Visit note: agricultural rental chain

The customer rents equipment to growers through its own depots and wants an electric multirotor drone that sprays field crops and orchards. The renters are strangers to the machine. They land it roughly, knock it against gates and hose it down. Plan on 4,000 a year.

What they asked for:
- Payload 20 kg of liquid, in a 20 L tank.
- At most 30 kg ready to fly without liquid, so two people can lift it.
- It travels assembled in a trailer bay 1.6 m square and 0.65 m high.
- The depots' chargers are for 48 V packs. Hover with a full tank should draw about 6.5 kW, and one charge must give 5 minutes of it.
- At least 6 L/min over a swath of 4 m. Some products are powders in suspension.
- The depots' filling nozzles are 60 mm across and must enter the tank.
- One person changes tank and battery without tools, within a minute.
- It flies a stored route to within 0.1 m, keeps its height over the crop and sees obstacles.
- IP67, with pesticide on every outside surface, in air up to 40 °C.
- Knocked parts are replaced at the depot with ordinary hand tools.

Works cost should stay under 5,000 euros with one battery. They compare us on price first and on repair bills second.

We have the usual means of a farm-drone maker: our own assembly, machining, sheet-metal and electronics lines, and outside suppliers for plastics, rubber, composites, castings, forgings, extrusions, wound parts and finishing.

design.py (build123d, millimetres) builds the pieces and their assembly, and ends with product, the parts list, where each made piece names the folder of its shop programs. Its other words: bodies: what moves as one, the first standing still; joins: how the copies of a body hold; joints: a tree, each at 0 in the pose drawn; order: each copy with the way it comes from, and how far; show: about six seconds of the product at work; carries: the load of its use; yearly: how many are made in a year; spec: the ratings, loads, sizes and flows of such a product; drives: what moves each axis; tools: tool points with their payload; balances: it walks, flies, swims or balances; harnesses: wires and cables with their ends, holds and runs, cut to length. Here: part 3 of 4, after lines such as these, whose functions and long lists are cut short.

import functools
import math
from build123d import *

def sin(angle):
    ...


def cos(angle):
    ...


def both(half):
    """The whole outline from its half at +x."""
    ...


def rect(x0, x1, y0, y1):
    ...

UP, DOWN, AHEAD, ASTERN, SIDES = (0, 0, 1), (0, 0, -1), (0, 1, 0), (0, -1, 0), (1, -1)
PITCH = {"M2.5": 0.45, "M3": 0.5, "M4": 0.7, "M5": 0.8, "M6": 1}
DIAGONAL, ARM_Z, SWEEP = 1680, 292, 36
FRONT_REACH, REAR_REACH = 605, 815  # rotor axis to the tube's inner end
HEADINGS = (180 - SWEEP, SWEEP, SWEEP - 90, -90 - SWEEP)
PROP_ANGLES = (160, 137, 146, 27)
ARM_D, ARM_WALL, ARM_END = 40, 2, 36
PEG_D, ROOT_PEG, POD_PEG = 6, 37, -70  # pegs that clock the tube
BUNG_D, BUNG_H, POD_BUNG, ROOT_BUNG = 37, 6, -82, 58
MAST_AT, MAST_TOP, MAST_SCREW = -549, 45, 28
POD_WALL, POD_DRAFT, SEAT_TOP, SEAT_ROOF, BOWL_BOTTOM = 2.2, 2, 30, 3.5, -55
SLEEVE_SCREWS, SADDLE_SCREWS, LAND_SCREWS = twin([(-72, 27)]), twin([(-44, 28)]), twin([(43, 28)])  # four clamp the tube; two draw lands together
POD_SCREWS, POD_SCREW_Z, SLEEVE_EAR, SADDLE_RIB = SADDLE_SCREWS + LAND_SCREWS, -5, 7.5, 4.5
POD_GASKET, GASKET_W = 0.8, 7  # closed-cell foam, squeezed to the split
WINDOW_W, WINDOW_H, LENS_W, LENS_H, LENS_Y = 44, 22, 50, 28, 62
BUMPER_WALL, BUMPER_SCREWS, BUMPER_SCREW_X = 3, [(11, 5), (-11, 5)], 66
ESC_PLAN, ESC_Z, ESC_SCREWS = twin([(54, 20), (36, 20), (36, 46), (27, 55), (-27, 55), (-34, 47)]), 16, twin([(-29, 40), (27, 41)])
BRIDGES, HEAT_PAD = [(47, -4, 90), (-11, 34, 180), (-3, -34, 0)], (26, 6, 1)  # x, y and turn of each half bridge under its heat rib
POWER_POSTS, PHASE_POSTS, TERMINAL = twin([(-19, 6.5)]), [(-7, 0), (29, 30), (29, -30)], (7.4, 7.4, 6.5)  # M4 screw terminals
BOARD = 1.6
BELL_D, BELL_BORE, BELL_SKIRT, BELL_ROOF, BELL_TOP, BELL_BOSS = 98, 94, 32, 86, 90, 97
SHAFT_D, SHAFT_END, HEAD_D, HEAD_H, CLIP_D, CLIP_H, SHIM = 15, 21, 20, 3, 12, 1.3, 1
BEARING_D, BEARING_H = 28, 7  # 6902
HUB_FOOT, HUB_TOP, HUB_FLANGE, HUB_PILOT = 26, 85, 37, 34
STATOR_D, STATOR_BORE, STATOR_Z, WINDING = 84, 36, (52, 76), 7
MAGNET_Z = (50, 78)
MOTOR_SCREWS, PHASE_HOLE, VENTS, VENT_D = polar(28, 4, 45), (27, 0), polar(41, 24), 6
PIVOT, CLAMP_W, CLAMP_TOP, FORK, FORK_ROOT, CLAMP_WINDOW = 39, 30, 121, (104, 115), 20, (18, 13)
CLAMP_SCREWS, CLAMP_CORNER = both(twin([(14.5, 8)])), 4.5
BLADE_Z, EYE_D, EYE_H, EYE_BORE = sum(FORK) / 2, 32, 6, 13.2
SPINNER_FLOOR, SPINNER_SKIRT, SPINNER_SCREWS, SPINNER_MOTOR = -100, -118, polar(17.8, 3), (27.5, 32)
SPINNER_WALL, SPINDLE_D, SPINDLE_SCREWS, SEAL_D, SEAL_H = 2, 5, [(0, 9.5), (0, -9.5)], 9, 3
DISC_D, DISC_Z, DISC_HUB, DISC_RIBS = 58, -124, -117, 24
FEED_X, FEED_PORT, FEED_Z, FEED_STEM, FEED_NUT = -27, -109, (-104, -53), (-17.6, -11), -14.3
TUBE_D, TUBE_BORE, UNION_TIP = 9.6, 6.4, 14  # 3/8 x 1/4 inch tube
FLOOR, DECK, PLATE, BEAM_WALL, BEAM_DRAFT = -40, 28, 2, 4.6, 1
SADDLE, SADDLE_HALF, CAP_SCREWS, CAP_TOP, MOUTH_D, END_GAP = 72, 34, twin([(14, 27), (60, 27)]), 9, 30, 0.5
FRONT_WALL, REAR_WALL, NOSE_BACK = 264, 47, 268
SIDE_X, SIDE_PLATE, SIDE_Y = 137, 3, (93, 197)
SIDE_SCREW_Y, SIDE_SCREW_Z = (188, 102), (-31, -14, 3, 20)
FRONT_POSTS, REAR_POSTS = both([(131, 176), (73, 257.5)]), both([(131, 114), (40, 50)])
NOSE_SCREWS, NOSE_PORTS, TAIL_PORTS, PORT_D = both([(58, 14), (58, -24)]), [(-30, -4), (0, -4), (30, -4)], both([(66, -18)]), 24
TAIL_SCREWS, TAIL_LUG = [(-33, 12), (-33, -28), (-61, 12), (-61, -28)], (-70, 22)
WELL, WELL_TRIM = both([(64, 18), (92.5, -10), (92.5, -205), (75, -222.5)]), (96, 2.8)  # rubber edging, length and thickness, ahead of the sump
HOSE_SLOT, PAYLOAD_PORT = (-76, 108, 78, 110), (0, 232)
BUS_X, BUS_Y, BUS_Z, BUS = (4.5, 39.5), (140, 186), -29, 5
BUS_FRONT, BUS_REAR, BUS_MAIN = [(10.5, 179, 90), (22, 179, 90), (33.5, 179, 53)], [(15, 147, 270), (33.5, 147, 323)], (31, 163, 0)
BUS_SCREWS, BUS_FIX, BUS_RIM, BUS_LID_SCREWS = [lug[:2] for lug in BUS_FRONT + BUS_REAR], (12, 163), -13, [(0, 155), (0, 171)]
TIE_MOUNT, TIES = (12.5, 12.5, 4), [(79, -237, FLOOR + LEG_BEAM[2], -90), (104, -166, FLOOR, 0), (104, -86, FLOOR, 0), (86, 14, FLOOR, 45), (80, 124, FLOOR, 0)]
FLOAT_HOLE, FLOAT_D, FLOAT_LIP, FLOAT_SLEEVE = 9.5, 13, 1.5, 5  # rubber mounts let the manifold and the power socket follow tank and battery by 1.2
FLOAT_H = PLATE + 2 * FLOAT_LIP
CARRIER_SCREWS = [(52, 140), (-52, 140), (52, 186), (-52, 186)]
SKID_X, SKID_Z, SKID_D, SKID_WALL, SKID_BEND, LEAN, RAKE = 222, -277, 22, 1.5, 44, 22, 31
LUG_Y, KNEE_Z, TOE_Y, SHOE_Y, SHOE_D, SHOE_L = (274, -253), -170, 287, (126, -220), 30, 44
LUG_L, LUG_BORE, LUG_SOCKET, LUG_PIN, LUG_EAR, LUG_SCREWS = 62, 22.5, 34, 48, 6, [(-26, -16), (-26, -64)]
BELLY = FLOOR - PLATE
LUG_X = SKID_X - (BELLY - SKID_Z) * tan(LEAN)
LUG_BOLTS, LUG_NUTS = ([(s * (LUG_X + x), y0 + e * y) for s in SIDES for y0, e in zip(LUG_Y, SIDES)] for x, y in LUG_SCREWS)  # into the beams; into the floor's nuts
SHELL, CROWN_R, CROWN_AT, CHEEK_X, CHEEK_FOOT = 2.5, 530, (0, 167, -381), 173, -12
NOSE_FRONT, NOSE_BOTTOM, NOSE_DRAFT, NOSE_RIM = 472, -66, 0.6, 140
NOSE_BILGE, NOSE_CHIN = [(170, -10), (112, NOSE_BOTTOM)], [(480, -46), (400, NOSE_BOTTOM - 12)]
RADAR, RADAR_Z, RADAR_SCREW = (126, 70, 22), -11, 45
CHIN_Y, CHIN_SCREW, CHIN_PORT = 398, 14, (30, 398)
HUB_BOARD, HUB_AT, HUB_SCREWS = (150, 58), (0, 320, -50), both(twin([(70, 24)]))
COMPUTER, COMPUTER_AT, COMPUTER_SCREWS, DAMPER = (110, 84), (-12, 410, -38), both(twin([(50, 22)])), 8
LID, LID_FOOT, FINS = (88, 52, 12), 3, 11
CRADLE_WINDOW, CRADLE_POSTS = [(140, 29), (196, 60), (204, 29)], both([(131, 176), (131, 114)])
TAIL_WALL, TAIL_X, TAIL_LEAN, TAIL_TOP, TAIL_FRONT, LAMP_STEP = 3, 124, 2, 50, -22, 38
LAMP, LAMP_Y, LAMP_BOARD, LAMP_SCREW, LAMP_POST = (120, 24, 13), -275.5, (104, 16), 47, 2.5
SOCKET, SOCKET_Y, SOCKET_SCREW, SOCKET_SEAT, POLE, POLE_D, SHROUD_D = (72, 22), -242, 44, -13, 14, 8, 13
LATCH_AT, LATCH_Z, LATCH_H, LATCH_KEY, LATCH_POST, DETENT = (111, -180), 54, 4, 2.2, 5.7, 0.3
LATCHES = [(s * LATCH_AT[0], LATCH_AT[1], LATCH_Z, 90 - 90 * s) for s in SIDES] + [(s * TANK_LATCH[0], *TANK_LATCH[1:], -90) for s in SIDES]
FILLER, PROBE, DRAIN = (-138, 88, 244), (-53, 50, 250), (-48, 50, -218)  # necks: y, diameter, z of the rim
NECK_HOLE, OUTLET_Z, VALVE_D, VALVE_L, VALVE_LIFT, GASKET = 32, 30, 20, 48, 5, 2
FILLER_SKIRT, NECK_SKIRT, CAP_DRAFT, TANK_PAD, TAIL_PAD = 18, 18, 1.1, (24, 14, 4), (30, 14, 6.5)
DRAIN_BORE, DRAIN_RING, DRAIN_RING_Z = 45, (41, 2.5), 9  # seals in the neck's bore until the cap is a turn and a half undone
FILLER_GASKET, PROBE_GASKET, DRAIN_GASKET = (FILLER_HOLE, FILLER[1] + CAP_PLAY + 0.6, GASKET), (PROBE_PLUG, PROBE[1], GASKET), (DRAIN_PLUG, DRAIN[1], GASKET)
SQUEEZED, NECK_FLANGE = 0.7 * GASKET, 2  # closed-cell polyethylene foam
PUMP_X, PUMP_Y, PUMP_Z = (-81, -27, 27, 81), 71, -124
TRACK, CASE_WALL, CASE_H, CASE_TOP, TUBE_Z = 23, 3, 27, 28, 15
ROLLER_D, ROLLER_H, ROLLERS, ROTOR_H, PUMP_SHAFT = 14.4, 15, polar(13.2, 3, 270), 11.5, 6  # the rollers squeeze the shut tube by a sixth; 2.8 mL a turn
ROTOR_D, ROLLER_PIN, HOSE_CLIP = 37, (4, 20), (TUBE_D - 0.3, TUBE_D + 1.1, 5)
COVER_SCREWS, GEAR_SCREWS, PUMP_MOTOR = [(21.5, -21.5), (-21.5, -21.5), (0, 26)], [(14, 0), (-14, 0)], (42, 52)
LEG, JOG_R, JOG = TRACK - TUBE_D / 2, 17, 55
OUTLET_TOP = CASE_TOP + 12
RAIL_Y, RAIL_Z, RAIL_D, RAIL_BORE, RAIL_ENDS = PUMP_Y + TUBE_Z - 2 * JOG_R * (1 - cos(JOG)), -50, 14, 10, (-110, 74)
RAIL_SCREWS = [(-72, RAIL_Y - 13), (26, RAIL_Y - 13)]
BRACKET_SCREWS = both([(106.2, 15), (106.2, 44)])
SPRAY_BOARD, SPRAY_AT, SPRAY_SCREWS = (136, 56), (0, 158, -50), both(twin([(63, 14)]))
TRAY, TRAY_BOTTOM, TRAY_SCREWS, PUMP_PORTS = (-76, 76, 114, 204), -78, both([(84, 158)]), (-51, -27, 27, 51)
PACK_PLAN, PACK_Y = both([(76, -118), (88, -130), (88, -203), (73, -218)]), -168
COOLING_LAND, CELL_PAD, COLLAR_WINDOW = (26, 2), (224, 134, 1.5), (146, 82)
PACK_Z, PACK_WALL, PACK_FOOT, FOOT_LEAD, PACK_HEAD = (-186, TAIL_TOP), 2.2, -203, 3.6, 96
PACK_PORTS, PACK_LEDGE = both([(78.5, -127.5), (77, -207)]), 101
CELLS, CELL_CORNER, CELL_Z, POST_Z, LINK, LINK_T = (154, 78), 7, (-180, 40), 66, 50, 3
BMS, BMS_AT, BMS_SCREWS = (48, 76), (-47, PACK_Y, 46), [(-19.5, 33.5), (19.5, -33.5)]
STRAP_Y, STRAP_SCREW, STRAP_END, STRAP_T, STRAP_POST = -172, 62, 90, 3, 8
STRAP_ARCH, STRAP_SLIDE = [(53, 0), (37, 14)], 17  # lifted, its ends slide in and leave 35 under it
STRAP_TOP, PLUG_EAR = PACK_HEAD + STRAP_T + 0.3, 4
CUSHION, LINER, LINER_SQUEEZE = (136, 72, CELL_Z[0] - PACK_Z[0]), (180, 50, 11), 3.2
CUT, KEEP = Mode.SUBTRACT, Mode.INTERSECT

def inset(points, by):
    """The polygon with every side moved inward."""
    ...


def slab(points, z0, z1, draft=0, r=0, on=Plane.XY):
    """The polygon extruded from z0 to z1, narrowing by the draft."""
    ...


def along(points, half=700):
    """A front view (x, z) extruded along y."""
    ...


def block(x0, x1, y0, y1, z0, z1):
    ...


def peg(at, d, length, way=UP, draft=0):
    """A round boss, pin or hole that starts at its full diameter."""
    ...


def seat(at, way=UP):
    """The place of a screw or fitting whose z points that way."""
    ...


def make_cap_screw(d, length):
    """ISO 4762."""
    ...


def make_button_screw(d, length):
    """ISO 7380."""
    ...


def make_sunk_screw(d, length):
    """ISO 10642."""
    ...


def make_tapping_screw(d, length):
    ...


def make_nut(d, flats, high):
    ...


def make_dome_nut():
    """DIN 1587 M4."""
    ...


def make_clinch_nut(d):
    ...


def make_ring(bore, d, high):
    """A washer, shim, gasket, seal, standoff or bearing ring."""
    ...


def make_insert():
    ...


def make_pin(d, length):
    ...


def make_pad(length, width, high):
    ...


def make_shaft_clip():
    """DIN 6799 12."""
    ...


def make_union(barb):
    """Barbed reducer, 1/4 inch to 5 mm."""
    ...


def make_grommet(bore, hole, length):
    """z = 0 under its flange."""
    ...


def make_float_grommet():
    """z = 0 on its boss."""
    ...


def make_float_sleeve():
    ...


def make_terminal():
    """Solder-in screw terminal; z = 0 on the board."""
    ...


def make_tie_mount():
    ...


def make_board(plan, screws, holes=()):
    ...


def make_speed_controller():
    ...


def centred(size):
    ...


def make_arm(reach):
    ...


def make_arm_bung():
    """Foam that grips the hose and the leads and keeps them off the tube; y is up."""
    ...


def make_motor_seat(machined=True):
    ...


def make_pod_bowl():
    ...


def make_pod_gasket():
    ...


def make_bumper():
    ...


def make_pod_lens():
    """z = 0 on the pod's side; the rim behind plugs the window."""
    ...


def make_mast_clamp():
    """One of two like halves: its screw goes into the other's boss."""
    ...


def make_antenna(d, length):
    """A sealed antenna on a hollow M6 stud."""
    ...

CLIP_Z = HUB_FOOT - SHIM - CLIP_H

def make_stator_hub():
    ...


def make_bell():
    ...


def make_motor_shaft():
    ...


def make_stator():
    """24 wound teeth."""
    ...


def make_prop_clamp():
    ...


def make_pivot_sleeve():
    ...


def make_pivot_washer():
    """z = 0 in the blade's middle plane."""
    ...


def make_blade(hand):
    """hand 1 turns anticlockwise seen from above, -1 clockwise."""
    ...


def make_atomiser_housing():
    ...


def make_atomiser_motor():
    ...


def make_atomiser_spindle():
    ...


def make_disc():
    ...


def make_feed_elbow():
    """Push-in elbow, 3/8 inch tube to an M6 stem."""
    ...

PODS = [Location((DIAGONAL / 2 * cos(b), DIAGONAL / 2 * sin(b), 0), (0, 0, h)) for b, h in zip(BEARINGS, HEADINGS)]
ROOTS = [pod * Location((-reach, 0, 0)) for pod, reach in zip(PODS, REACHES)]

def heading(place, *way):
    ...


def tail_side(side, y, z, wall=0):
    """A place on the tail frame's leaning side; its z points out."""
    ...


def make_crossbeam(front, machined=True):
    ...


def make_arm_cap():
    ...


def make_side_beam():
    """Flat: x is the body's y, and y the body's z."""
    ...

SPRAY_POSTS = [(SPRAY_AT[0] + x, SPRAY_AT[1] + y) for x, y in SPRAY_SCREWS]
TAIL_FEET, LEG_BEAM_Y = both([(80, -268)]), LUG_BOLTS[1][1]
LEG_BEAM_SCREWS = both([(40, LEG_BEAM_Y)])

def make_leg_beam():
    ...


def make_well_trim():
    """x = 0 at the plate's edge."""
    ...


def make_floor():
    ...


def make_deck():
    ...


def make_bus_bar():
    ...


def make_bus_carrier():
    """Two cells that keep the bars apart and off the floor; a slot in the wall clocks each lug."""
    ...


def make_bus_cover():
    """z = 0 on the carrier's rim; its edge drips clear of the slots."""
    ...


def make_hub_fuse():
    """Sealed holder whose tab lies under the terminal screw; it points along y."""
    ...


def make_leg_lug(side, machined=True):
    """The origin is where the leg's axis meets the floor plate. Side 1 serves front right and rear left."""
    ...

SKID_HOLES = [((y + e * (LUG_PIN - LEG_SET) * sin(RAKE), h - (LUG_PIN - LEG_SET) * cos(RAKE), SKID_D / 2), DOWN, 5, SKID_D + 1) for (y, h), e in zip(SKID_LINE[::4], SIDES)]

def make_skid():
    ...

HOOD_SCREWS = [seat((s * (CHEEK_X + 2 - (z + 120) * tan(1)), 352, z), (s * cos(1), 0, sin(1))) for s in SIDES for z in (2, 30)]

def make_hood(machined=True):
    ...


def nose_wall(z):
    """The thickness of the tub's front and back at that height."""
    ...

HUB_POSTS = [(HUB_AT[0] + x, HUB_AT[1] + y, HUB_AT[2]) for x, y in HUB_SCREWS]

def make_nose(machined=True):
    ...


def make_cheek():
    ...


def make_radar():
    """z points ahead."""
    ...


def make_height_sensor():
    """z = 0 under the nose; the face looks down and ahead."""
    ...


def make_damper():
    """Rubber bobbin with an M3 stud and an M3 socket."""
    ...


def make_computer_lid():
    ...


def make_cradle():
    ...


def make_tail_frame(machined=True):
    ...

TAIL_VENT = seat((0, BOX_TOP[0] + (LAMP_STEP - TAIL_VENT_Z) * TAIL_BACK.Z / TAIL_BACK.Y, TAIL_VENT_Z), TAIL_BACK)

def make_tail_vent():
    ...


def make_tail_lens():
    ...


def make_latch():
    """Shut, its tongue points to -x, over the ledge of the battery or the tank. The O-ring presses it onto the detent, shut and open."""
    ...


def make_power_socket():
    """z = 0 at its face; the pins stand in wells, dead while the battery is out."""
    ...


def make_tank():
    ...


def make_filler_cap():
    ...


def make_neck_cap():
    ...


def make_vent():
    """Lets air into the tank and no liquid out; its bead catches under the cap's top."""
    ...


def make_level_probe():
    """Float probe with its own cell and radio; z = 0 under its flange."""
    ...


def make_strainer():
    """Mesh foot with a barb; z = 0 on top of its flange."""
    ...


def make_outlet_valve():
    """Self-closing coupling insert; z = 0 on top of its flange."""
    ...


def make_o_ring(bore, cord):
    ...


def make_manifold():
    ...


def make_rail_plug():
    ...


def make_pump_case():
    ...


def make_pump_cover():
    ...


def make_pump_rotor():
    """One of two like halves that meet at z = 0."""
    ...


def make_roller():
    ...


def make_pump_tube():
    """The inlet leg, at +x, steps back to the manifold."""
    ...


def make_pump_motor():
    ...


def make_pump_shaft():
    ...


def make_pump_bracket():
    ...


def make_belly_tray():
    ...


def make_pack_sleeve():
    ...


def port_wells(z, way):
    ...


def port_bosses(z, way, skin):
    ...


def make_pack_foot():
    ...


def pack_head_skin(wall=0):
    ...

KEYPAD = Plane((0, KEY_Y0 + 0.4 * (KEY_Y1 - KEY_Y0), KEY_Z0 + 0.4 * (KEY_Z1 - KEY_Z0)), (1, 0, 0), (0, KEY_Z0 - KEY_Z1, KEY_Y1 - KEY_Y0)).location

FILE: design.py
def make_pack_head():
    z, ceiling = PACK_Z[1], PACK_HEAD - SHELL
    with BuildPart() as p:
        add([pack_head_skin(), slab(rect(-PACK_LEDGE, PACK_LEDGE, LATCH_AT[1] - 18, LATCH_AT[1] + 18), z, LATCH_Z - 0.4, 2, 4)])
        add(pack_head_skin(SHELL), mode=CUT)
        add(port_bosses(z + SHELL, 1, pack_head_skin(SHELL / 2)))
        for s in SIDES:
            add([peg((s * SOCKET_SCREW, SOCKET_Y, POST_Z), 7, 30, draft=-1) & pack_head_skin(SHELL / 2), peg((s * STRAP_SCREW, STRAP_Y, ceiling + 1), 8.6, 10, DOWN, 1)])
            add(peg((s * STRAP_SCREW, STRAP_Y, PACK_HEAD), STRAP_POST, STRAP_TOP - PACK_HEAD, draft=1))
            add([peg((s * SOCKET_SCREW, SOCKET_Y, POST_Z), 2.9, 12, draft=0.6), peg((s * STRAP_SCREW, STRAP_Y, STRAP_TOP), 3.4, 16, DOWN, 0.6)], mode=CUT)
        add(port_wells(z + SHELL, 1) + [peg((x, y, z), 4.5, 6) for x, y in PACK_PORTS] + [peg(KEYPAD.position - Vector(0, 0, 6), 10, 12)], mode=CUT)
    return p.part


def make_pack_collar():
    """Lies on the sleeve and closes the head's underside round the plug."""
    z, seat_z = PACK_Z[1], POST_Z - PLUG_EAR
    with BuildPart() as p:
        add(pack_head_skin(SHELL + 0.1))
        split(bisect_by=Plane.XY.offset(z + SHELL), keep=Keep.BOTTOM)
        with Locations([(s * SOCKET_SCREW, SOCKET_Y, z) for s in SIDES]):
            add(peg((0, 0, 0), 11.6, seat_z - z, draft=1))
            add([peg((0, 0, 0), 7.8, seat_z - z - 2, draft=1), peg((0, 0, 0), 3.8, seat_z - z)], mode=CUT)
        add([slab(plan, z, z + SHELL, 1, r).moved(Location((0, y, 0))) for plan, r, y in ((centred(COLLAR_WINDOW), 6, PACK_Y), (inset(centred(SOCKET), -0.15), 3, SOCKET_Y))], mode=CUT)
        add([peg((x, y, z), 4.5, SHELL) for x, y in PACK_PORTS], mode=CUT)
    return p.part


def make_keypad():
    with BuildPart() as p:
        add([slab(both([(26, -13), (32, 13)]), 0, 1, r=3), peg((-12, 0, 1), 14, 0.8, draft=40), slab(rect(2, 22, -2, 2), 1, 1.4, r=1)])
    return p.part


def make_pack_strap():
    """z = 0 on the battery's top."""
    over = [(x + 1.2, z + STRAP_T) for x, z in STRAP_ARCH]
    with BuildPart() as p:
        add(along([*both([(STRAP_END, 0), (STRAP_END, STRAP_T), *over]), *both(STRAP_ARCH)[::-1]], 14))
        with BuildSketch(), GridLocations(2 * STRAP_SCREW + STRAP_SLIDE, 0, 2, 1):
            SlotCenterToCenter(STRAP_SLIDE, STRAP_POST + 0.4)
        extrude(amount=STRAP_T, mode=CUT)
    return p.part


MINUS_POST, PLUS_POST = (-POLE, SOCKET_Y + LINK), (POLE - LINK * sin(30), SOCKET_Y + LINK + 12 + LINK * cos(30))
SWITCH_POSTS = [(POLE, SOCKET_Y + LINK), (PLUS_POST[0] + LINK, PLUS_POST[1])]
BMS_POSTS = [(BMS_AT[0] + x, BMS_AT[1] + y) for x, y in BMS_SCREWS]


def make_cells():
    """Thirteen pouches in their holder, with the end terminals."""
    (w, d), (z0, z1) = CELLS, CELL_Z
    with BuildPart() as p:
        add(block(-w / 2, w / 2, PACK_Y - d / 2, PACK_Y + d / 2, z0, z1))
        chamfer(p.edges().filter_by(Axis.Z), CELL_CORNER)
        with Locations((0, PACK_Y, (z0 + z1) / 2)), GridLocations(w / 13, d, 12, 2):
            Box(1, 3, z1 - z0 - 16, mode=CUT)
        add([peg((x, y, z1), 14, POST_Z - z1) for x, y in (MINUS_POST, PLUS_POST)] + [peg((x, y, z1), 6, BMS_AT[2] - z1) for x, y in BMS_POSTS])
        add([peg((x, y, POST_Z), 5, 10, DOWN) for x, y in (MINUS_POST, PLUS_POST)] + [peg((x, y, BMS_AT[2]), 3, 6, DOWN) for x, y in BMS_POSTS], mode=CUT)
    return p.part


def make_pack_switch():
    with BuildPart() as p:
        add(slab(rect(4, 60, PACK_Y - CELLS[1] / 2, PACK_Y + CELLS[1] / 2), CELL_Z[1], POST_Z - 8, r=4))
        add([peg((x, y, POST_Z - 8), 14, 8) for x, y in SWITCH_POSTS])
        add([peg((x, y, POST_Z), 5, 10, DOWN) for x, y in SWITCH_POSTS], mode=CUT)
    return p.part


def make_power_plug():
    """z = 0 at the socket's face; the live contacts lie deep in two shrouds."""
    top = POST_Z - TAIL_TOP
    with BuildPart() as p:
        add([slab(centred(SOCKET), 0.5, top, r=3), slab(rect(-SOCKET_SCREW - 4.5, SOCKET_SCREW + 4.5, -7, 7), top - PLUG_EAR, top, r=3)])
        add([peg((s * POLE, 0, 1), SHROUD_D, 20, DOWN) for s in SIDES])
        chamfer(p.edges().group_by(Axis.Z)[0], 1)
        add([peg((s * POLE, 0, -2), POLE_D + 0.1, 20, DOWN) for s in SIDES], mode=CUT)
        add([peg((s * POLE, 0, top), 5, 10, DOWN) for s in SIDES] + [peg((s * SOCKET_SCREW, 0, top), 3.8, PLUG_EAR, DOWN) for s in SIDES], mode=CUT)
    return p.part


def make_link():
    with BuildPart() as p:
        with BuildSketch():
            with Locations((LINK / 2, 0)):
                SlotCenterToCenter(LINK, 16)
            with Locations((0, 0), (LINK, 0)):
                Circle(2.75, mode=CUT)
        extrude(amount=LINK_T)
    return p.part


def make_shunt():
    """A link with a resistance strip, and the block that its sense lead leaves."""
    with BuildPart() as p:
        add([make_link(), slab(rect(LINK / 2 - 6, LINK / 2 + 6, -4, 4), LINK_T, LINK_T + 4, r=1)])
    return p.part


# ---------------------------------------------------------------- places
BODY = Location((0, 0, ARM_Z))
OVER = Location((0, 0, 0), (180, 0, 0))


def at(x=0, y=0, z=0, turn=0):
    return Location((x, y, z), (0, 0, turn))


def each(places, *inner):
    """Every inner place within every outer one."""
    return [place * within for place in places for within in inner]


def pattern(points, z, way=UP):
    return [seat((x, y, z), way) for x, y, *_ in points]


def put(piece, places, *inner):
    return [place * piece for place in (each(places, *inner) if inner else places)]


ON_BODY = [BODY]
ON_PODS, ON_ROOTS = each(ON_BODY, *PODS), each(ON_BODY, *ROOTS)
ON_ROTORS = [pod * at(turn=angle - h) for pod, angle, h in zip(ON_PODS, PROP_ANGLES, HEADINGS)]
ON_PIVOTS = each(ON_ROTORS, at(PIVOT), at(-PIVOT, turn=180))
ON_MASTS = each(ON_PODS[2:], at(MAST_AT))
ON_BUNGS = [end * Plane.YZ.offset(x).location for ends in zip(ON_PODS, ON_ROOTS) for end, x in zip(ends, (POD_BUNG, ROOT_BUNG))]
ON_PUMPS = each(ON_BODY, *(Plane((x, PUMP_Y, PUMP_Z), (-1, 0, 0), AHEAD).location for x in PUMP_X))
ON_SKIDS = each(ON_BODY, *(Plane((s * SKID_X, 0, SKID_Z), AHEAD, (cos(LEAN), 0, s * sin(LEAN))).location for s in SIDES))
ON_LATCHES = each(ON_BODY, *(at(*latch) for latch in LATCHES))
ON_FLOATS = each(ON_BODY, *pattern(both([(SOCKET_SCREW, SOCKET_Y)]), TAIL_TOP + SOCKET_SEAT, DOWN), *pattern(RAIL_SCREWS, BELLY - FLOAT_LIP))
ON_COMPUTER = each(ON_BODY, at(*COMPUTER_AT))
ON_SOCKET = each(ON_BODY, at(0, SOCKET_Y, TAIL_TOP))
BILGE_WAY = Vector(NOSE_BILGE[1][0] - NOSE_BILGE[0][0], 0, NOSE_BILGE[1][1] - NOSE_BILGE[0][1]).normalized()
CHEEK_TOP = Vector(NOSE_BILGE[0][0], 352, NOSE_BILGE[0][1]) + BILGE_WAY * 4
CHEEKS = [Plane((s * CHEEK_TOP.X, CHEEK_TOP.Y, CHEEK_TOP.Z), (0, -s, 0), (-s * BILGE_WAY.Z, 0, BILGE_WAY.X)).location for s in SIDES]
LINKS = [at(-POLE, SOCKET_Y, POST_Z, 90), at(POLE, SOCKET_Y, POST_Z, 90), at(*PLUS_POST, POST_Z)]
LINERS = [Plane((s * CELLS[0] / 2, PACK_Y, sum(CELL_Z) / 2), UP, (s, 0, 0)).offset(-LINER_SQUEEZE).location for s in SIDES]
CELL_PADS = [Plane((0, PACK_Y + s * CELLS[1] / 2, PACK_Z[1] - 1 - CELL_PAD[0] / 2), UP, (0, s, 0)).location for s in SIDES]
BUS_TOP, RING_LUG, TERMINAL_Z = BUS_Z + BUS, 1, ESC_Z - BOARD - TERMINAL[2]
FILLER_Z, PROBE_Z, DRAIN_Z = FILLER[2] + SQUEEZED, PROBE[2] + SQUEEZED, DRAIN[2] - SQUEEZED

if __name__ == "__main__":
    m3x6, m4x10, m5x10 = make_cap_screw(3, 6), make_button_screw(4, 10), make_button_screw(5, 10)
    small_tapper, long_tapper, tapper, large_tapper = make_tapping_screw(2.9, 9.5), make_tapping_screw(2.9, 13), make_tapping_screw(3.5, 13), make_tapping_screw(4.2, 13)
    assembly = Compound(children=[
        BODY * make_floor(),  # Floor plate-1
        *put(make_clinch_nut(5), ON_BODY, *pattern(LUG_NUTS, FLOOR)),  # Lug nut
        *put(make_clinch_nut(4), ON_BODY, *pattern(BRACKET_SCREWS + TRAY_SCREWS, FLOOR), *pattern(CARRIER_SCREWS, BELLY, DOWN)),  # Floor nut
        *put(make_ring(3, 4.2, 10), ON_BODY, *pattern(SPRAY_POSTS, FLOOR, DOWN)),  # Standoff
        BODY * make_crossbeam(True),  # Front crossbeam-1
        BODY * make_crossbeam(False),  # Rear crossbeam-1
        BODY * make_leg_beam(),  # Leg beam-1
        *put(m4x10, ON_BODY, *pattern(FRONT_POSTS + REAR_POSTS + LEG_BEAM_SCREWS, BELLY, DOWN)),  # Floor screw
        BODY * at(0, WELL[0][1], BELLY + PLATE / 2) * Plane.YZ.location * make_well_trim(),  # Well trim-1
        *put(make_side_beam(), ON_BODY, *(Plane.YZ.offset(x).location for x in (SIDE_X, -SIDE_X - SIDE_PLATE))),  # Side beam
        *put(m5x10, ON_BODY, *(seat((s * (SIDE_X + SIDE_PLATE), y, z), (s, 0, 0)) for s in SIDES for y in SIDE_SCREW_Y for z in SIDE_SCREW_Z)),  # Side screw
        BODY * make_bus_carrier(),  # Bus carrier-1
        *put(make_button_screw(4, 6), ON_BODY, *pattern(CARRIER_SCREWS, FLOOR + 2)),  # Carrier screw
        *put(make_bus_bar(), ON_BODY, *(Location((0, 0, BUS_Z + BUS / 2), (0, turn, 0)) for turn in (0, 180))),  # Bus bar
        *put(long_tapper, ON_BODY, *pattern(both([BUS_FIX]), BUS_TOP)),  # Bus screw
        *put(make_cap_screw(4, 6), ON_BODY, *pattern(both(BUS_SCREWS), BUS_TOP + RING_LUG)),  # Terminal screw
        *put(make_cap_screw(5, 8), ON_BODY, *pattern(both([BUS_MAIN[:2]]), BUS_TOP + RING_LUG)),  # Main terminal screw
        BODY * at(*BUS_SCREWS[0], BUS_TOP) * make_hub_fuse(),  # Hub fuse-1
        BODY * at(z=BUS_RIM) * make_bus_cover(),  # Bus cover-1
        *put(small_tapper, ON_BODY, *pattern(BUS_LID_SCREWS, BUS_RIM + 2)),  # Bus cover screw
        *put(make_tie_mount(), ON_BODY, *(at(s * x, y, z, s * turn) for s in SIDES for x, y, z, turn in TIES)),  # Tie mount
        *put(make_grommet(PORT_D - 2, PORT_D, 6), ON_BODY, at(*PAYLOAD_PORT, FLOOR), *(seat((x, REAR_WALL - BEAM_WALL / 2, z), ASTERN) for x, z in TAIL_PORTS)),  # Frame grommet
        *put(make_grommet(MOUTH_D - 2, MOUTH_D, 6), ON_ROOTS, seat((-BEAM_WALL - END_GAP, 0, 0), (-1, 0, 0))),  # Arm grommet
        BODY * make_deck(),  # Deck plate-1

        *put(m4x10, ON_BODY, *pattern(both([FRONT_POSTS[1], REAR_POSTS[1]]), DECK + PLATE)),  # Deck screw
        BODY * make_cradle(),  # Cradle-1
        *put(make_cap_screw(4, 12), ON_BODY, *pattern(CRADLE_POSTS, DECK + PLATE + SHELL)),  # Cradle screw
        *put(make_pad(*TANK_PAD), ON_BODY, *pattern(both([(80, 72)]), DECK + PLATE)),  # Tank pad

        BODY * make_tail_frame(),  # Tail frame-1
        *put(m5x10, ON_BODY, *(tail_side(s, y, z) for s in SIDES for y, z in TAIL_SCREWS)),  # Tail screw
        *put(large_tapper, ON_BODY, *pattern(TAIL_FEET, BELLY, DOWN)),  # Tail foot screw
        *put(make_pad(*TAIL_PAD), ON_BODY, *(at(s * 107, -56, DECK, 90) for s in SIDES)),  # Tail pad
        *put(make_power_socket(), ON_SOCKET),  # Power socket
        *put(make_float_grommet(), ON_FLOATS),  # Float grommet
        *put(make_float_sleeve(), ON_FLOATS),  # Float sleeve
        *put(make_tapping_screw(3.5, 16), ON_FLOATS[:2], at(z=FLOAT_H + 1)),  # Socket screw
        BODY * TAIL_VENT * make_tail_vent(),  # Tail vent-1
        BODY * at(0, LAMP_Y, LAMP_STEP + LAMP_POST) * make_board(centred(LAMP_BOARD), both([(LAMP_SCREW, 0)])),  # Lamp board-1
        *put(long_tapper, ON_BODY, *pattern(both([(LAMP_SCREW, LAMP_Y)]), LAMP_STEP - TAIL_WALL, DOWN)),  # Lamp screw
        BODY * at(0, LAMP_Y, LAMP_STEP) * make_tail_lens(),  # Tail lens-1
        *put(make_latch(), ON_LATCHES),  # Latch
        *put(make_o_ring(8, 2), ON_LATCHES, at(z=(LATCH_H + LATCH_POST) / 2)),  # Latch O-ring
        *put(make_ring(4.3, 16, 1), ON_LATCHES, at(z=LATCH_POST)),  # Latch washer
        *put(large_tapper, ON_LATCHES, at(z=LATCH_POST + 1)),  # Latch screw

        *put(make_leg_lug(1), ON_BODY, at(LUG_X, LUG_Y[0], BELLY), at(-LUG_X, LUG_Y[1], BELLY, 180)),  # Leg lug A
        *put(make_leg_lug(-1), ON_BODY, at(LUG_X, LUG_Y[1], BELLY, 180), at(-LUG_X, LUG_Y[0], BELLY)),  # Leg lug B
        *put(make_cap_screw(5, 10), ON_BODY, *pattern(LUG_NUTS, BELLY - LUG_EAR, DOWN)),  # Lug screw
        *put(make_cap_screw(5, 20), ON_BODY, *pattern(LUG_BOLTS, BELLY - LUG_EAR, DOWN)),  # Leg screw
        *put(make_skid(), ON_SKIDS),  # Skid
        *put(make_ring(3, 5, 28), ON_SKIDS, *(at(*hole[0][:2], -14) for hole in SKID_HOLES)),  # Skid pin
        *put(make_ring(SKID_D, SHOE_D, SHOE_L), ON_SKIDS, *(seat((y - SHOE_L / 2, 0, 0), (1, 0, 0)) for y in SHOE_Y)),  # Skid shoe

        BODY * make_nose(),  # Nose frame-1
        *put(make_cap_screw(5, 10), ON_BODY, *(seat((x, NOSE_BACK + nose_wall(z), z), AHEAD) for x, z in NOSE_SCREWS)),  # Nose screw
        *put(make_grommet(PORT_D - 2, PORT_D, 12), ON_BODY, *(seat((x, FRONT_WALL - BEAM_WALL / 2, z), ASTERN) for x, z in NOSE_PORTS)),  # Nose grommet
        BODY * Plane((0, NOSE_FRONT, RADAR_Z), (-1, 0, 0), AHEAD).location * make_radar(),  # Radar-1
        *put(m4x10, ON_BODY, *(seat((s * RADAR_SCREW, NOSE_FRONT - nose_wall(RADAR_Z), RADAR_Z), ASTERN) for s in SIDES)),  # Radar screw
        BODY * at(0, CHIN_Y, NOSE_BOTTOM) * make_height_sensor(),  # Height sensor-1
        *put(m4x10, ON_BODY, *pattern(both([(CHIN_SCREW, CHIN_Y)]), NOSE_BOTTOM + SHELL)),  # Sensor screw
        BODY * at(*HUB_AT) * make_board(centred(HUB_BOARD), HUB_SCREWS),  # Hub board-1
        *put(small_tapper, ON_BODY, *pattern(HUB_POSTS, HUB_AT[2] + BOARD)),  # Hub screw
        *put(make_insert(), ON_COMPUTER, *pattern(COMPUTER_SCREWS, -DAMPER)),  # Insert
        *put(make_damper(), ON_COMPUTER, *pattern(COMPUTER_SCREWS, -DAMPER)),  # Damper
        *put(make_board(centred(COMPUTER), COMPUTER_SCREWS), ON_COMPUTER),  # Flight board
        *put(make_computer_lid(), ON_COMPUTER, at(z=BOARD)),  # Computer lid
        *put(make_cap_screw(3, 8), ON_COMPUTER, *pattern(COMPUTER_SCREWS, BOARD + LID_FOOT)),  # Computer screw
        BODY * make_hood(),  # Hood-1
        *put(make_insert(), each(ON_BODY, *HOOD_SCREWS), at(z=-SHELL)),  # Hood insert
        *put(make_button_screw(3, 6), ON_BODY, *HOOD_SCREWS),  # Hood screw
        *put(make_cheek(), ON_BODY, *CHEEKS),  # Cheek

        BODY * make_manifold(),  # Manifold-1
        *put(make_rail_plug(), ON_BODY, *(seat((x, RAIL_Y, RAIL_Z), (x, 0, 0)) for x in RAIL_ENDS)),  # Manifold plug
        *put(tapper, ON_FLOATS[2:], at(z=FLOAT_H + 1)),  # Manifold screw
        BODY * make_pump_bracket(),  # Pump bracket-1
        *put(make_button_screw(4, 6), ON_BODY, *pattern(BRACKET_SCREWS, BELLY - PLATE, DOWN)),  # Bracket screw
        *put(make_pump_motor(), ON_PUMPS),  # Pump motor
        *put(make_pump_shaft(), ON_PUMPS),  # Pump shaft
        *put(make_pump_case(), ON_PUMPS),  # Pump case
        *put(make_sunk_screw(3, 10), ON_PUMPS, *pattern(GEAR_SCREWS, CASE_WALL)),  # Gearbox screw
        *put(make_pump_rotor(), ON_PUMPS, Location((0, 0, TUBE_Z), (0, 180, 0)), at(z=TUBE_Z)),  # Pump rotor
        *put(make_pin(*ROLLER_PIN), ON_PUMPS, *pattern(ROLLERS, TUBE_Z - ROLLER_PIN[1] / 2)),  # Roller pin
        *put(make_roller(), ON_PUMPS, *pattern(ROLLERS, TUBE_Z - ROLLER_H / 2)),  # Roller
        *put(make_pump_tube(), ON_PUMPS),  # Pump tube
        *put(make_union(TUBE_BORE + 0.3), ON_PUMPS, seat((-LEG, OUTLET_TOP, TUBE_Z), AHEAD)),  # Pump union
        *put(make_ring(*HOSE_CLIP), ON_PUMPS, seat((-LEG, OUTLET_TOP - 1, TUBE_Z), ASTERN), seat((LEG, RAIL_Z - PUMP_Z - 10, RAIL_Y - PUMP_Y), ASTERN)),  # Hose clip
        *put(make_pump_cover(), ON_PUMPS, at(z=CASE_H)),  # Pump cover
        *put(small_tapper, ON_PUMPS, *pattern(COVER_SCREWS, CASE_H + 2)),  # Pump cover screw
        BODY * at(*SPRAY_AT) * OVER * make_board(centred(SPRAY_BOARD), SPRAY_SCREWS),  # Spray board-1
        *put(m3x6, ON_BODY, *pattern(SPRAY_POSTS, SPRAY_AT[2] - BOARD, DOWN)),  # Spray board screw
        BODY * make_belly_tray(),  # Belly cover-1
        *put(make_button_screw(4, 8), ON_BODY, *pattern(TRAY_SCREWS, BELLY - SHELL, DOWN)),  # Belly screw

        *put(make_arm(FRONT_REACH), ON_PODS[:2]),  # Front arm
        *put(make_arm(REAR_REACH), ON_PODS[2:]),  # Rear arm
        *put(make_arm_bung(), ON_BUNGS),  # Arm bung
        *put(make_arm_cap(), ON_ROOTS),  # Arm cap
        *put(make_cap_screw(5, 20), ON_ROOTS, *pattern(CAP_SCREWS, CAP_TOP)),  # Arm screw
        *put(make_grommet(3.6, PEG_D + 0.2, 3), each(ON_MASTS, at(), OVER), at(z=ARM_D / 2)),  # Coax grommet
        *put(make_mast_clamp(), ON_MASTS, at(), OVER),  # Antenna clamp
        *put(tapper, each(ON_MASTS, at(), OVER), at(0, MAST_SCREW, 4)),  # Antenna screw
        *put(make_antenna(28, 55), ON_MASTS),  # Positioning antenna
        *put(make_antenna(18, 67), ON_MASTS, OVER),  # Radio antenna
        *put(make_nut(6, 10, 3), each(ON_MASTS, at(), OVER), at(z=MAST_TOP - 6)),  # Stud nut

        *put(make_motor_seat(), ON_PODS),  # Motor seat
        *put(make_pod_bowl(), ON_PODS),  # Pod bowl
        *put(make_pod_gasket(), ON_PODS, at(z=-POD_GASKET / 2)),  # Pod gasket
        *put(make_cap_screw(4, 12), ON_PODS, *pattern(SLEEVE_SCREWS + POD_SCREWS, POD_SCREW_Z, DOWN)),  # Pod screw
        *put(make_pod_lens(), ON_PODS, *(Plane((0, s * LENS_Y, 0), (1, 0, 0), (0, s, 0)).location for s in SIDES)),  # Pod lens
        *put(make_bumper(), ON_PODS),  # Bumper
        *put(make_button_screw(3, 10), ON_PODS, *(seat((BUMPER_SCREW_X, y, z), (1, 0, 0)) for y, z in BUMPER_SCREWS)),  # Bumper screw
        *put(make_speed_controller(), ON_PODS, at(z=ESC_Z) * OVER),  # Speed controller
        *put(m3x6, ON_PODS, *pattern(ESC_SCREWS, ESC_Z - BOARD, DOWN)),  # Controller screw
        *put(make_terminal(), ON_PODS, *pattern(PHASE_POSTS + POWER_POSTS, ESC_Z - BOARD, DOWN)),  # Controller terminal
        *put(make_button_screw(4, 6), ON_PODS, *pattern(PHASE_POSTS, TERMINAL_Z - RING_LUG, DOWN)),  # Phase screw
        *put(make_button_screw(4, 6), ON_PODS, *pattern(POWER_POSTS, TERMINAL_Z - RING_LUG, DOWN)),  # Supply screw
        *put(make_pad(*HEAT_PAD), ON_PODS, *(at(x, y, ESC_Z, turn) for x, y, turn in BRIDGES)),  # Thermal pad
        *put(make_stator_hub(), ON_PODS),  # Stator hub
        *put(make_cap_screw(5, 10), ON_PODS, *pattern(MOTOR_SCREWS, SEAT_TOP - SEAT_ROOF, DOWN)),  # Motor screw
        *put(make_grommet(10.4, 12, HUB_FLANGE - SEAT_TOP + SEAT_ROOF), ON_PODS, at(*PHASE_HOLE, HUB_FLANGE)),  # Phase grommet
        *put(make_stator(), ON_PODS),  # Stator
        *put(make_ring(19.6, BEARING_D, BEARING_H), ON_PODS, at(z=HUB_FOOT), at(z=HUB_TOP - BEARING_H)),  # Bearing outer ring
        *put(make_ring(SHAFT_D, 19.2, BEARING_H), ON_ROTORS, at(z=HUB_FOOT), at(z=HUB_TOP - BEARING_H)),  # Bearing inner ring
        *put(make_bell(), ON_ROTORS),  # Bell
        *put(make_ring(STATOR_D + 1, BELL_BORE - 0.06, MAGNET_Z[1] - MAGNET_Z[0]), ON_ROTORS, at(z=MAGNET_Z[0])),  # Magnet ring
        *put(make_motor_shaft(), ON_ROTORS),  # Motor shaft
        *put(make_ring(SHAFT_D + 0.1, 19, SHIM), ON_ROTORS, at(z=HUB_FOOT - SHIM), at(z=HUB_TOP)),  # Shim
        *put(make_shaft_clip(), ON_PODS, at(z=CLIP_Z)),  # Shaft clip
        *put(make_prop_clamp(), ON_ROTORS),  # Propeller clamp
        *put(make_button_screw(4, 35), ON_ROTORS, *pattern(CLAMP_SCREWS, CLAMP_TOP)),  # Clamp screw
        *put(make_blade(-1), ON_PIVOTS[0:2] + ON_PIVOTS[4:6], at(z=BLADE_Z)),  # Blade CW
        *put(make_blade(1), ON_PIVOTS[2:4] + ON_PIVOTS[6:8], at(z=BLADE_Z)),  # Blade CCW
        *put(make_pivot_washer(), ON_PIVOTS, at(z=BLADE_Z), at(z=BLADE_Z) * OVER),  # Pivot washer
        *put(make_pivot_sleeve(), ON_PIVOTS),  # Pivot sleeve
        *put(make_button_screw(6, 30), ON_PIVOTS, at(z=CLAMP_TOP)),  # Pivot bolt
        *put(make_nut(6, 10, 5.2), ON_PIVOTS, at(z=BELL_BOSS) * OVER),  # Pivot nut

        *put(make_atomiser_housing(), ON_PODS),  # Atomiser housing
        *put(small_tapper, ON_PODS, *pattern(SPINNER_SCREWS, BOWL_BOTTOM + POD_WALL)),  # Atomiser screw
        *put(make_atomiser_motor(), ON_PODS),  # Atomiser motor
        *put(make_atomiser_spindle(), ON_PODS),  # Atomiser spindle
        *put(make_cap_screw(2.5, 6), ON_PODS, *pattern(SPINDLE_SCREWS, SPINNER_FLOOR - SPINNER_WALL, DOWN)),  # Atomiser motor screw
        *put(make_ring(SPINDLE_D, SEAL_D, SEAL_H), ON_PODS, at(z=SPINNER_FLOOR - SEAL_H)),  # Shaft seal
        *put(make_disc(), ON_PODS),  # Disc
        *put(make_dome_nut(), ON_PODS, at(z=DISC_Z) * OVER),  # Disc nut
        *put(make_feed_elbow(), ON_PODS),  # Feed elbow
        *put(make_nut(6, 10, 3), ON_PODS, Plane((FEED_NUT, 0, FEED_PORT), AHEAD, (1, 0, 0)).location),  # Elbow nut
        *put(make_ring(TUBE_BORE, TUBE_D, FEED_Z[1] - FEED_Z[0]), ON_PODS, at(FEED_X, 0, FEED_Z[0])),  # Feed pipe
        *put(make_union(TUBE_BORE + 0.06), ON_PODS, at(FEED_X, 0, FEED_Z[1])),  # Feed union

        BODY * make_pack_sleeve(),  # Battery sleeve-1
        BODY * make_pack_foot(),  # Battery foot-1
        BODY * make_pack_head(),  # Battery head-1
        BODY * make_pack_collar(),  # Battery collar-1
        *put(make_tapping_screw(4.2, 16), ON_BODY, *pattern(PACK_PORTS, PACK_Z[0] - 3, DOWN), *pattern(PACK_PORTS, PACK_Z[1] + SHELL + 3)),  # Battery screw
        BODY * at(0, PACK_Y, PACK_Z[0]) * make_pad(*CUSHION),  # Cell cushion-1
        *put(make_pad(*LINER), ON_BODY, *LINERS),  # Cell liner
        *put(make_pad(*CELL_PAD), ON_BODY, *CELL_PADS),  # Cell gap pad
        BODY * make_cells(),  # Cell stack-1
        BODY * make_pack_switch(),  # Battery switch-1
        BODY * at(*BMS_AT) * make_board(centred(BMS), BMS_SCREWS),  # Battery board-1
        *put(m3x6, ON_BODY, *pattern(BMS_POSTS, BMS_AT[2] + BOARD)),  # Battery board screw
        *put(make_power_plug(), ON_SOCKET),  # Power plug
        *put(make_tapping_screw(3.5, 16), ON_BODY, *pattern(both([(SOCKET_SCREW, SOCKET_Y)]), POST_Z - PLUG_EAR - 2, DOWN)),  # Plug screw
        BODY * LINKS[0] * make_shunt(),  # Shunt-1
        *put(make_link(), ON_BODY, *LINKS[1:]),  # Cell link
        *put(m5x10, each(ON_BODY, *LINKS), at(z=LINK_T), at(LINK, 0, LINK_T)),  # Link screw
        BODY * KEYPAD * make_keypad(),  # Keypad-1
        BODY * at(0, STRAP_Y, PACK_HEAD) * make_pack_strap(),  # Battery handle-1
        *put(make_ring(4.3, 16, 1), ON_BODY, *pattern(both([(STRAP_SCREW, STRAP_Y)]), STRAP_TOP)),  # Handle washer
        *put(large_tapper, ON_BODY, *pattern(both([(STRAP_SCREW, STRAP_Y)]), STRAP_TOP + 1)),  # Handle screw

        BODY * make_tank(),  # Tank-1
        BODY * at(0, FILLER[0], FILLER_Z) * make_filler_cap(),  # Filler cap-1
        BODY * at(0, FILLER[0], FILLER_Z - GASKET) * make_ring(*FILLER_GASKET),  # Filler gasket-1
        BODY * at(0, FILLER[0], FILLER_Z + SHELL) * make_vent(),  # Vent-1
        *put(make_neck_cap(), ON_BODY, at(0, PROBE[0], PROBE_Z + NECK_FLANGE), at(0, DRAIN[0], DRAIN_Z - NECK_FLANGE) * OVER),  # Neck cap
        BODY * at(0, PROBE[0], PROBE_Z - GASKET) * make_ring(*PROBE_GASKET),  # Probe gasket-1
        BODY * at(0, DRAIN[0], DRAIN_Z) * make_ring(*DRAIN_GASKET),  # Drain gasket-1
        BODY * at(0, PROBE[0], PROBE_Z) * make_level_probe(),  # Level probe-1
        BODY * at(0, DRAIN[0], DRAIN_Z) * make_strainer(),  # Strainer-1
        BODY * at(0, DRAIN[0], DRAIN_Z + DRAIN_RING_Z) * make_o_ring(*DRAIN_RING),  # Drain O-ring-1
        BODY * at(0, RAIL_Y, OUTLET_Z) * make_outlet_valve(),  # Outlet valve-1
        BODY * at(0, RAIL_Y, OUTLET_Z - 37.7) * make_o_ring(16, 2.5),  # Valve O-ring-1
    ])


# ---------------------------------------------------------------- product
BLACK, GREY, RED, WHITE = "#17191c plastic", "#353a42 plastic", "#c4142a paint", "#ecebee plastic"
BLACK_METAL, ANODISED, NYLON, CASTING, ALLOY = "#1a1d22 paint", "#1a1d22 anodised", "PA6-GF30", "aluminium A380", "aluminium 6061-T6"
MADE = {
    "Floor plate": ("aluminium 7075-T6", ANODISED), "Deck plate": ("aluminium 7075-T6", ANODISED), "Side beam": (ALLOY, "#353a42 anodised"),
    "Front crossbeam": (CASTING, BLACK_METAL), "Rear crossbeam": (CASTING, BLACK_METAL), "Arm cap": (CASTING, BLACK_METAL),
    "Front arm": (ALLOY, ANODISED), "Rear arm": (ALLOY, ANODISED), "Arm bung": ("foam", "black foam"), "Antenna clamp": (NYLON, BLACK),
    "Bus carrier": ("PA6-GF30 V0", BLACK), "Bus bar": ("copper", "tin"), "Cradle": (NYLON, GREY), "Tank pad": ("rubber EPDM", "black rubber"),
    "Tail frame": (NYLON, BLACK), "Tail lens": ("PC", "#c9ffe2 plastic"), "Latch": (NYLON, BLACK), "Tail pad": ("rubber EPDM", "black rubber"),
    "Leg lug A": (ALLOY, ANODISED), "Leg lug B": (ALLOY, ANODISED), "Skid": (ALLOY, BLACK_METAL), "Skid shoe": ("rubber EPDM", "black rubber"),
    "Nose frame": (NYLON, BLACK), "Hood": ("PC-ABS", "#c4142a plastic"), "Cheek": ("PC-ABS", "#c4142a plastic"), "Computer lid": (CASTING, "aluminium"),
    "Manifold": ("PP", BLACK), "Manifold plug": ("PP", BLACK), "Pump bracket": ("aluminium 5052-H32", ANODISED), "Pump case": (NYLON, BLACK),
    "Pump rotor": ("acetal (POM)", WHITE), "Roller": ("acetal (POM)", WHITE), "Pump cover": (NYLON, GREY), "Belly cover": (NYLON, BLACK),
    "Motor seat": (CASTING, RED), "Pod bowl": (CASTING, RED), "Pod lens": ("PC", "#d3dae6 plastic"), "Bumper": ("TPU", "#2c2f36 plastic"),
    "Stator hub": (ALLOY, "aluminium"), "Bell": (ALLOY, "#c4142a anodised"), "Motor shaft": ("stainless steel 420", "steel"), "Propeller clamp": ("aluminium 7075-T6", ANODISED),
    "Blade CW": (NYLON, "#7d7b84 plastic"), "Blade CCW": (NYLON, "#7d7b84 plastic"), "Pivot washer": ("acetal (POM)", BLACK), "Pivot sleeve": ("stainless steel 304", "steel"),
    "Atomiser housing": (NYLON, BLACK), "Disc": ("acetal (POM)", BLACK), "Feed pipe": ("PP", "#d8c49a plastic"),
    "Battery sleeve": ("aluminium 6063-T6", "#2a2e34 anodised"), "Battery foot": ("PC-ABS V0", BLACK), "Battery head": ("PC-ABS V0", GREY), "Battery handle": ("TPU", BLACK),
    "Cell cushion": ("foam", "black foam"), "Cell liner": ("foam", "black foam"), "Cell link": ("copper", "tin"),
    "Leg beam": (ALLOY, ANODISED), "Well trim": ("rubber EPDM", "black rubber"), "Bus cover": ("PA6-GF30 V0", BLACK), "Pod gasket": ("foam", "black foam"), "Battery collar": ("PC-ABS V0", GREY),
    "Tank": ("HDPE", WHITE), "Filler cap": ("PP", WHITE), "Neck cap": ("PP", "#d5d8e2 plastic"), **{f"{neck} gasket": ("foam", "white foam") for neck in ("Filler", "Probe", "Drain")},
    **{name: ("FR4", "green plastic") for name in ("Speed controller", "Flight board", "Hub board", "Spray board", "Battery board", "Lamp board")},
}
STANDARD = {
    "CLINCH M5": ["Lug nut"], "CLINCH M4": ["Floor nut"], "STANDOFF M3x10": ["Standoff"], "INSERT M3x4": ["Insert", "Hood insert"],
    "ISO10642 M3x10": ["Gearbox screw"], "ISO7380 M3x6": ["Hood screw"], "ISO7380 M3x10": ["Bumper screw"], "ISO7380 M4x6": ["Carrier screw", "Bracket screw", "Phase screw", "Supply screw"], "ISO7380 M4x8": ["Belly screw"],
    "ISO7380 M4x10": ["Floor screw", "Deck screw", "Radar screw", "Sensor screw"], "ISO7380 M4x35": ["Clamp screw"],
    "ISO7380 M5x10": ["Side screw", "Tail screw", "Link screw"], "ISO7380 M6x30": ["Pivot bolt"],
    "ISO4762 M2.5x6": ["Atomiser motor screw"], "ISO4762 M3x6": ["Spray board screw", "Controller screw", "Battery board screw"], "ISO4762 M3x8": ["Computer screw"],
    "ISO4762 M4x6": ["Terminal screw"], "ISO4762 M4x12": ["Cradle screw", "Pod screw"], "ISO4762 M5x8": ["Main terminal screw"],
    "ISO4762 M5x10": ["Nose screw", "Motor screw", "Lug screw"], "ISO4762 M5x20": ["Arm screw", "Leg screw"],
    "TAPPING 2.9x9.5": ["Hub screw", "Pump cover screw", "Atomiser screw", "Bus cover screw"], "TAPPING 2.9x13": ["Bus screw", "Lamp screw"], "TAPPING 3.5x13": ["Manifold screw", "Antenna screw"],
    "TAPPING 3.5x16": ["Socket screw", "Plug screw"], "TAPPING 4.2x13": ["Tail foot screw", "Latch screw", "Handle screw"], "TAPPING 4.2x16": ["Battery screw"],
    "ISO4035 M6": ["Stud nut", "Elbow nut"], "ISO4032 M6": ["Pivot nut"], "DIN1587 M4": ["Disc nut"], "ORING 41x2.5": ["Drain O-ring"], "ORING 8x2": ["Latch O-ring"],
    "DIN6799 12": ["Shaft clip"], "ISO2338 4x20": ["Roller pin"], "BEARING 6902": ["Bearing outer ring", "Bearing inner ring"], "ORING 16x2.5": ["Valve O-ring"],
}


def unit(name, finish, material, grams, *threads):
    return {"bought": name, "finish": finish, "material": material, "grams": grams, **({"threads": list(threads)} if threads else {})}


def thread(d, points, z0, z1, male=False, pitch=None):
    return [{"male": male, "d": d, "pitch": pitch or PITCH[f"M{d}"], "from": [x, y, z0], "to": [x, y, z1]} for x, y in points]


LIFT_MOTOR = "frameless brushless outrunner motor 8424, 75 rpm/V, 48 V, 1.5 kW, 3.5 kW briefly"
DISC_MOTOR = "potted brushless motor 2832 with driver, 48 V 50 W, 16000 rpm, IP67"
GEAR_MOTOR = "sealed brushless gear motor 42 mm with driver and speed output, planetary 11:1, 48 V 45 W, IP67"
CONNECTOR = "blind-mate battery connector 60 V 150 A, 350 A briefly, with two signal pins"
BOUGHT = {
    "Stator": unit(LIFT_MOTOR, "copper", "steel", 560), "Magnet ring": unit(LIFT_MOTOR, "steel", "steel", 250),
    "Atomiser motor": unit(DISC_MOTOR, "steel", "steel", 62, *thread(2.5, SPINDLE_SCREWS, SPINNER_FLOOR, SPINNER_FLOOR + 6)),
    "Atomiser spindle": unit(DISC_MOTOR, "steel", "stainless steel 304", 8, *thread(4, [(0, 0)], DISC_Z + 0.2, DISC_Z - 4, male=True)),
    "Pump motor": unit(GEAR_MOTOR, BLACK_METAL, "steel", 250, *thread(3, GEAR_SCREWS, -PLATE, -PLATE - 7)), "Pump shaft": unit(GEAR_MOTOR, "steel", "stainless steel 304", 9),
    "Pump tube": {**unit("silicone pump hose 6.4 x 9.6", "#d8c49a rubber", "silicone", 8), "tube": TUBE_D},  # greased; drawn round where the rollers press it flat
    "Pump union": unit("barbed reducer 1/4 in to 5 mm", WHITE, "PP", 1), "Feed union": unit("barbed reducer 1/4 in to 5 mm", WHITE, "PP", 1),
    "Feed elbow": unit("push-in elbow 3/8 in to M6", BLACK, "acetal (POM)", 4, {"male": True, "d": 6, "pitch": 1, "from": [FEED_STEM[0], 0, FEED_PORT], "to": [FEED_STEM[1], 0, FEED_PORT]}),
    "Hose clip": unit("spring band hose clip 9.5 mm", "steel", "stainless steel 304", 0.8), "Shaft seal": unit("rotary lip seal 5 x 9 x 3", "black rubber", "rubber FKM", 0.3),
    "Shim": unit("shim ring 15 x 19 x 1", "steel", "stainless steel 304", 0.8), **{name: unit("large washer 4.3 x 16 x 1", "blackened steel", "stainless steel 304", 1.5) for name in ("Latch washer", "Handle washer")},
    "Skid pin": unit("spring pin ISO 8752 5 x 28", "steel", "stainless steel 420", 2.7),
    "Radar": unit("obstacle radar 24 GHz, CAN, 12 V 3 W, IP67", GREY, "PC", 190, *thread(4, both([(RADAR_SCREW, 0)]), 0, 10)),
    "Height sensor": unit("terrain radar 60 GHz, CAN, 12 V 2 W, IP67", BLACK, "PC", 140, *thread(4, both([(CHIN_SCREW, 0)]), 0, -10)),
    "Damper": unit("vibration bobbin 8 x 8, M3", "black rubber", "steel", 1.5, *thread(3, [(0, 0)], 0, -4, male=True), *thread(3, [(0, 0)], DAMPER, DAMPER - 4.5)),
    "Positioning antenna": unit("RTK helix antenna", BLACK, "PC", 30, *thread(6, [(0, 0)], MAST_TOP, MAST_TOP - 8, male=True)),
    "Radio antenna": unit("telemetry sleeve antenna", BLACK, "PC", 16, *thread(6, [(0, 0)], MAST_TOP, MAST_TOP - 8, male=True)),
    "Power socket": unit(CONNECTOR + ", socket", BLACK, "PA6-GF30 V0", 130), "Power plug": unit(CONNECTOR + ", plug", BLACK, "PA6-GF30 V0", 70, *thread(5, both([(POLE, 0)]), POST_Z - TAIL_TOP, POST_Z - TAIL_TOP - 10)),
    "Cell stack": unit("lithium polymer cell stack 13S, 48.1 V 18 Ah, with balance lead and thermistor", "aluminium", "aluminium", 4700,
                       *thread(5, (MINUS_POST, PLUS_POST), POST_Z, POST_Z - 10), *thread(3, BMS_POSTS, BMS_AT[2], BMS_AT[2] - 6)),
    "Battery switch": unit("solid-state battery protection switch 60 V 150 A, 350 A briefly, with precharge and fuse", BLACK, "aluminium", 140, *thread(5, SWITCH_POSTS, POST_Z, POST_Z - 10)),
    "Coax grommet": unit("sleeve grommet for a 6.2 mm hole", "black rubber", "rubber", 0.1), "Phase grommet": unit("sleeve grommet for a 12 mm hole", "black rubber", "rubber", 0.5),
    "Frame grommet": unit("sleeve grommet for a 24 mm hole", "black rubber", "rubber", 0.8), "Nose grommet": unit("long sleeve grommet for a 24 mm hole", "black rubber", "rubber", 1.4),
    "Arm grommet": unit("sleeve grommet for a 30 mm hole", "black rubber", "rubber", 1),
    "Thermal pad": unit("self-adhesive thermal gap pad 26 x 6 x 1, 5 W/mK", "grey rubber", "rubber", 0.5), "Cell gap pad": unit("self-adhesive thermal gap pad 224 x 134 x 1.5 with slip film, 1.5 W/mK", "grey rubber", "silicone", 85),
    "Controller terminal": unit("solder-in screw terminal M4, 85 A", "tin", "brass C360", 2.3, *thread(4, [(0, 0)], 0, TERMINAL[2])),
    "Hub fuse": unit("sealed bolt-on fuse holder with lead, 7.5 A 58 V", BLACK, "PA6", 6), "Shunt": unit("bar shunt 0.1 milliohm 15 W with sense lead", "tin", "copper", 28),
    "Float grommet": unit("isolation grommet for a 9.5 mm hole, 40 Shore A", "black rubber", "rubber EPDM", 0.5), "Float sleeve": unit("flanged grommet sleeve 3.7 x 5 x 5", "steel", "stainless steel 304", 1.3),
    "Tail vent": unit("snap-in drain plug for a 5.5 mm hole", "grey rubber", "silicone", 0.2),
    "Tie mount": unit("self-adhesive cable tie mount 12.5", BLACK, "PA6", 0.3), "Keypad": unit("membrane button with charge lamp", "#9a98a6 plastic", "PET", 3),
    "Vent": unit("snap-in duckbill breather for a 6 mm hole, 10 L/min inward", "#ecebee rubber", "silicone", 0.5), "Level probe": unit("float level probe 350 mm with its own cell and radio", GREY, "PP", 70),
    "Strainer": unit("foot strainer 50 mesh with 3/8 in barb", GREY, "PP", 10), "Outlet valve": unit("self-closing coupling valve 20 mm with weld flange", WHITE, "HDPE", 18),
}


def copies(name, count, group=0):
    """The copies of a piece that belong to one rotor, pump or side."""
    return [f"{name}-{group * count + n + 1}" for n in range(count)]


def step(names, way=None, travel=40, **more):
    return {"put": [names] if isinstance(names, str) else names, **({"from": list(way), "travel": travel} if way else {}), **more}


def group(name, steps, way, travel, **more):
    return [{"group": name, "steps": steps}, step("@" + name, way, travel, **more)]


ARMS = copies("Front arm", 2) + copies("Rear arm", 2)

BLADES = [name for k in range(4) for name in copies("Blade CCW" if k % 2 else "Blade CW", 2, k // 2)]
LUGS = [("Leg lug A-1", "Leg lug B-1"), ("Leg lug B-2", "Leg lug A-2")]
bodies, joins, joints, drives = {"frame": []}, [], [], []


def drive(name, place, way, by, rated, peak, rpm, moving):
    bodies[name] = moving
    joints.append({"name": name, "type": "hinge", "on": "frame", "moves": name, "at": place.position, "axis": way})
    drives.append({"joint": name, "by": by, "rated": rated, "peak": peak, "speed": 6 * rpm, "brake": False})


def pod_steps(k):
    n, pod = k + 1, ON_PODS[k]
    outer, inner, shims = (copies(name, 2, k) for name in ("Bearing outer ring", "Bearing inner ring", "Shim"))
    bell = [step(f"Bell-{n}"), step(f"Magnet ring-{n}", DOWN, 60), step(f"Motor shaft-{n}", UP, 90)]
    motor = [step(f"Stator hub-{n}"), step([outer[0], inner[0]], DOWN), step([outer[1], inner[1]], UP), step(f"Phase grommet-{n}", UP), step(f"Stator-{n}", UP, 50), step(shims[1], UP),
             *group(f"bell {n}", bell, UP, 80), step(shims[0], DOWN), step(f"Shaft clip-{n}", heading(pod, -1, 0, 0))]
    top = [step(f"Motor seat-{n}"), *group(f"motor {n}", motor, UP, 30), step(copies("Motor screw", 4, k), DOWN), step(copies("Thermal pad", 3, k), DOWN),
           *group(f"controller {n}", [step(f"Speed controller-{n}"), step(copies("Controller terminal", 5, k), DOWN)], DOWN, 40),
           step(copies("Controller screw", 4, k), DOWN), step(copies("Phase screw", 3, k), DOWN), step(f"Pod gasket-{n}", DOWN)]
    feed = [step(f"Feed elbow-{n}"), step(f"Feed pipe-{n}", UP), step(f"Feed union-{n}", UP)]
    bottom = [step(f"Atomiser housing-{n}"), step(f"Shaft seal-{n}", UP, 60), step([f"Atomiser motor-{n}", f"Atomiser spindle-{n}"], UP, 80),
              step(copies("Atomiser motor screw", 2, k), DOWN), *group(f"feed {n}", feed, heading(pod, -1, 0, 0), 30),
              step(f"Elbow nut-{n}", path=[heading(pod, 4, 0, 0), (0, 0, -20)]), step(f"Disc-{n}", DOWN), step(f"Disc nut-{n}", DOWN), step(f"Pod bowl-{n}", UP), step(copies("Atomiser screw", 3, k), UP)]
    return [*group(f"seat {n}", top, UP, 50), step(copies("Supply screw", 2, k), DOWN), *group(f"atomiser {n}", bottom, DOWN, 50), step(copies("Pod screw", 6, k), DOWN),
            *(step(lens, heading(pod, 0, s, 0)) for lens, s in zip(copies("Pod lens", 2, k), SIDES)),
            step(f"Bumper-{n}", heading(pod, 1, 0, 0)), step(copies("Bumper screw", 2, k), heading(pod, 1, 0, 0))]


def propeller_steps(k):
    steps = [step(f"Propeller clamp-{k + 1}")]
    for b in (2 * k, 2 * k + 1):
        upper, lower = copies("Pivot washer", 2, b)
        steps += group(f"blade {b + 1}", [step(BLADES[b]), step(upper, UP), step(lower, DOWN)], heading(ON_PIVOTS[b], 1, 0, 0), 50)
    steps += [step(copies("Pivot sleeve", 2, k), UP), step(copies("Pivot bolt", 2, k), UP), step(copies("Pivot nut", 2, k), DOWN)]
    return [*group(f"propeller {k + 1}", steps, UP, 30), step(copies("Clamp screw", 4, k), UP)]
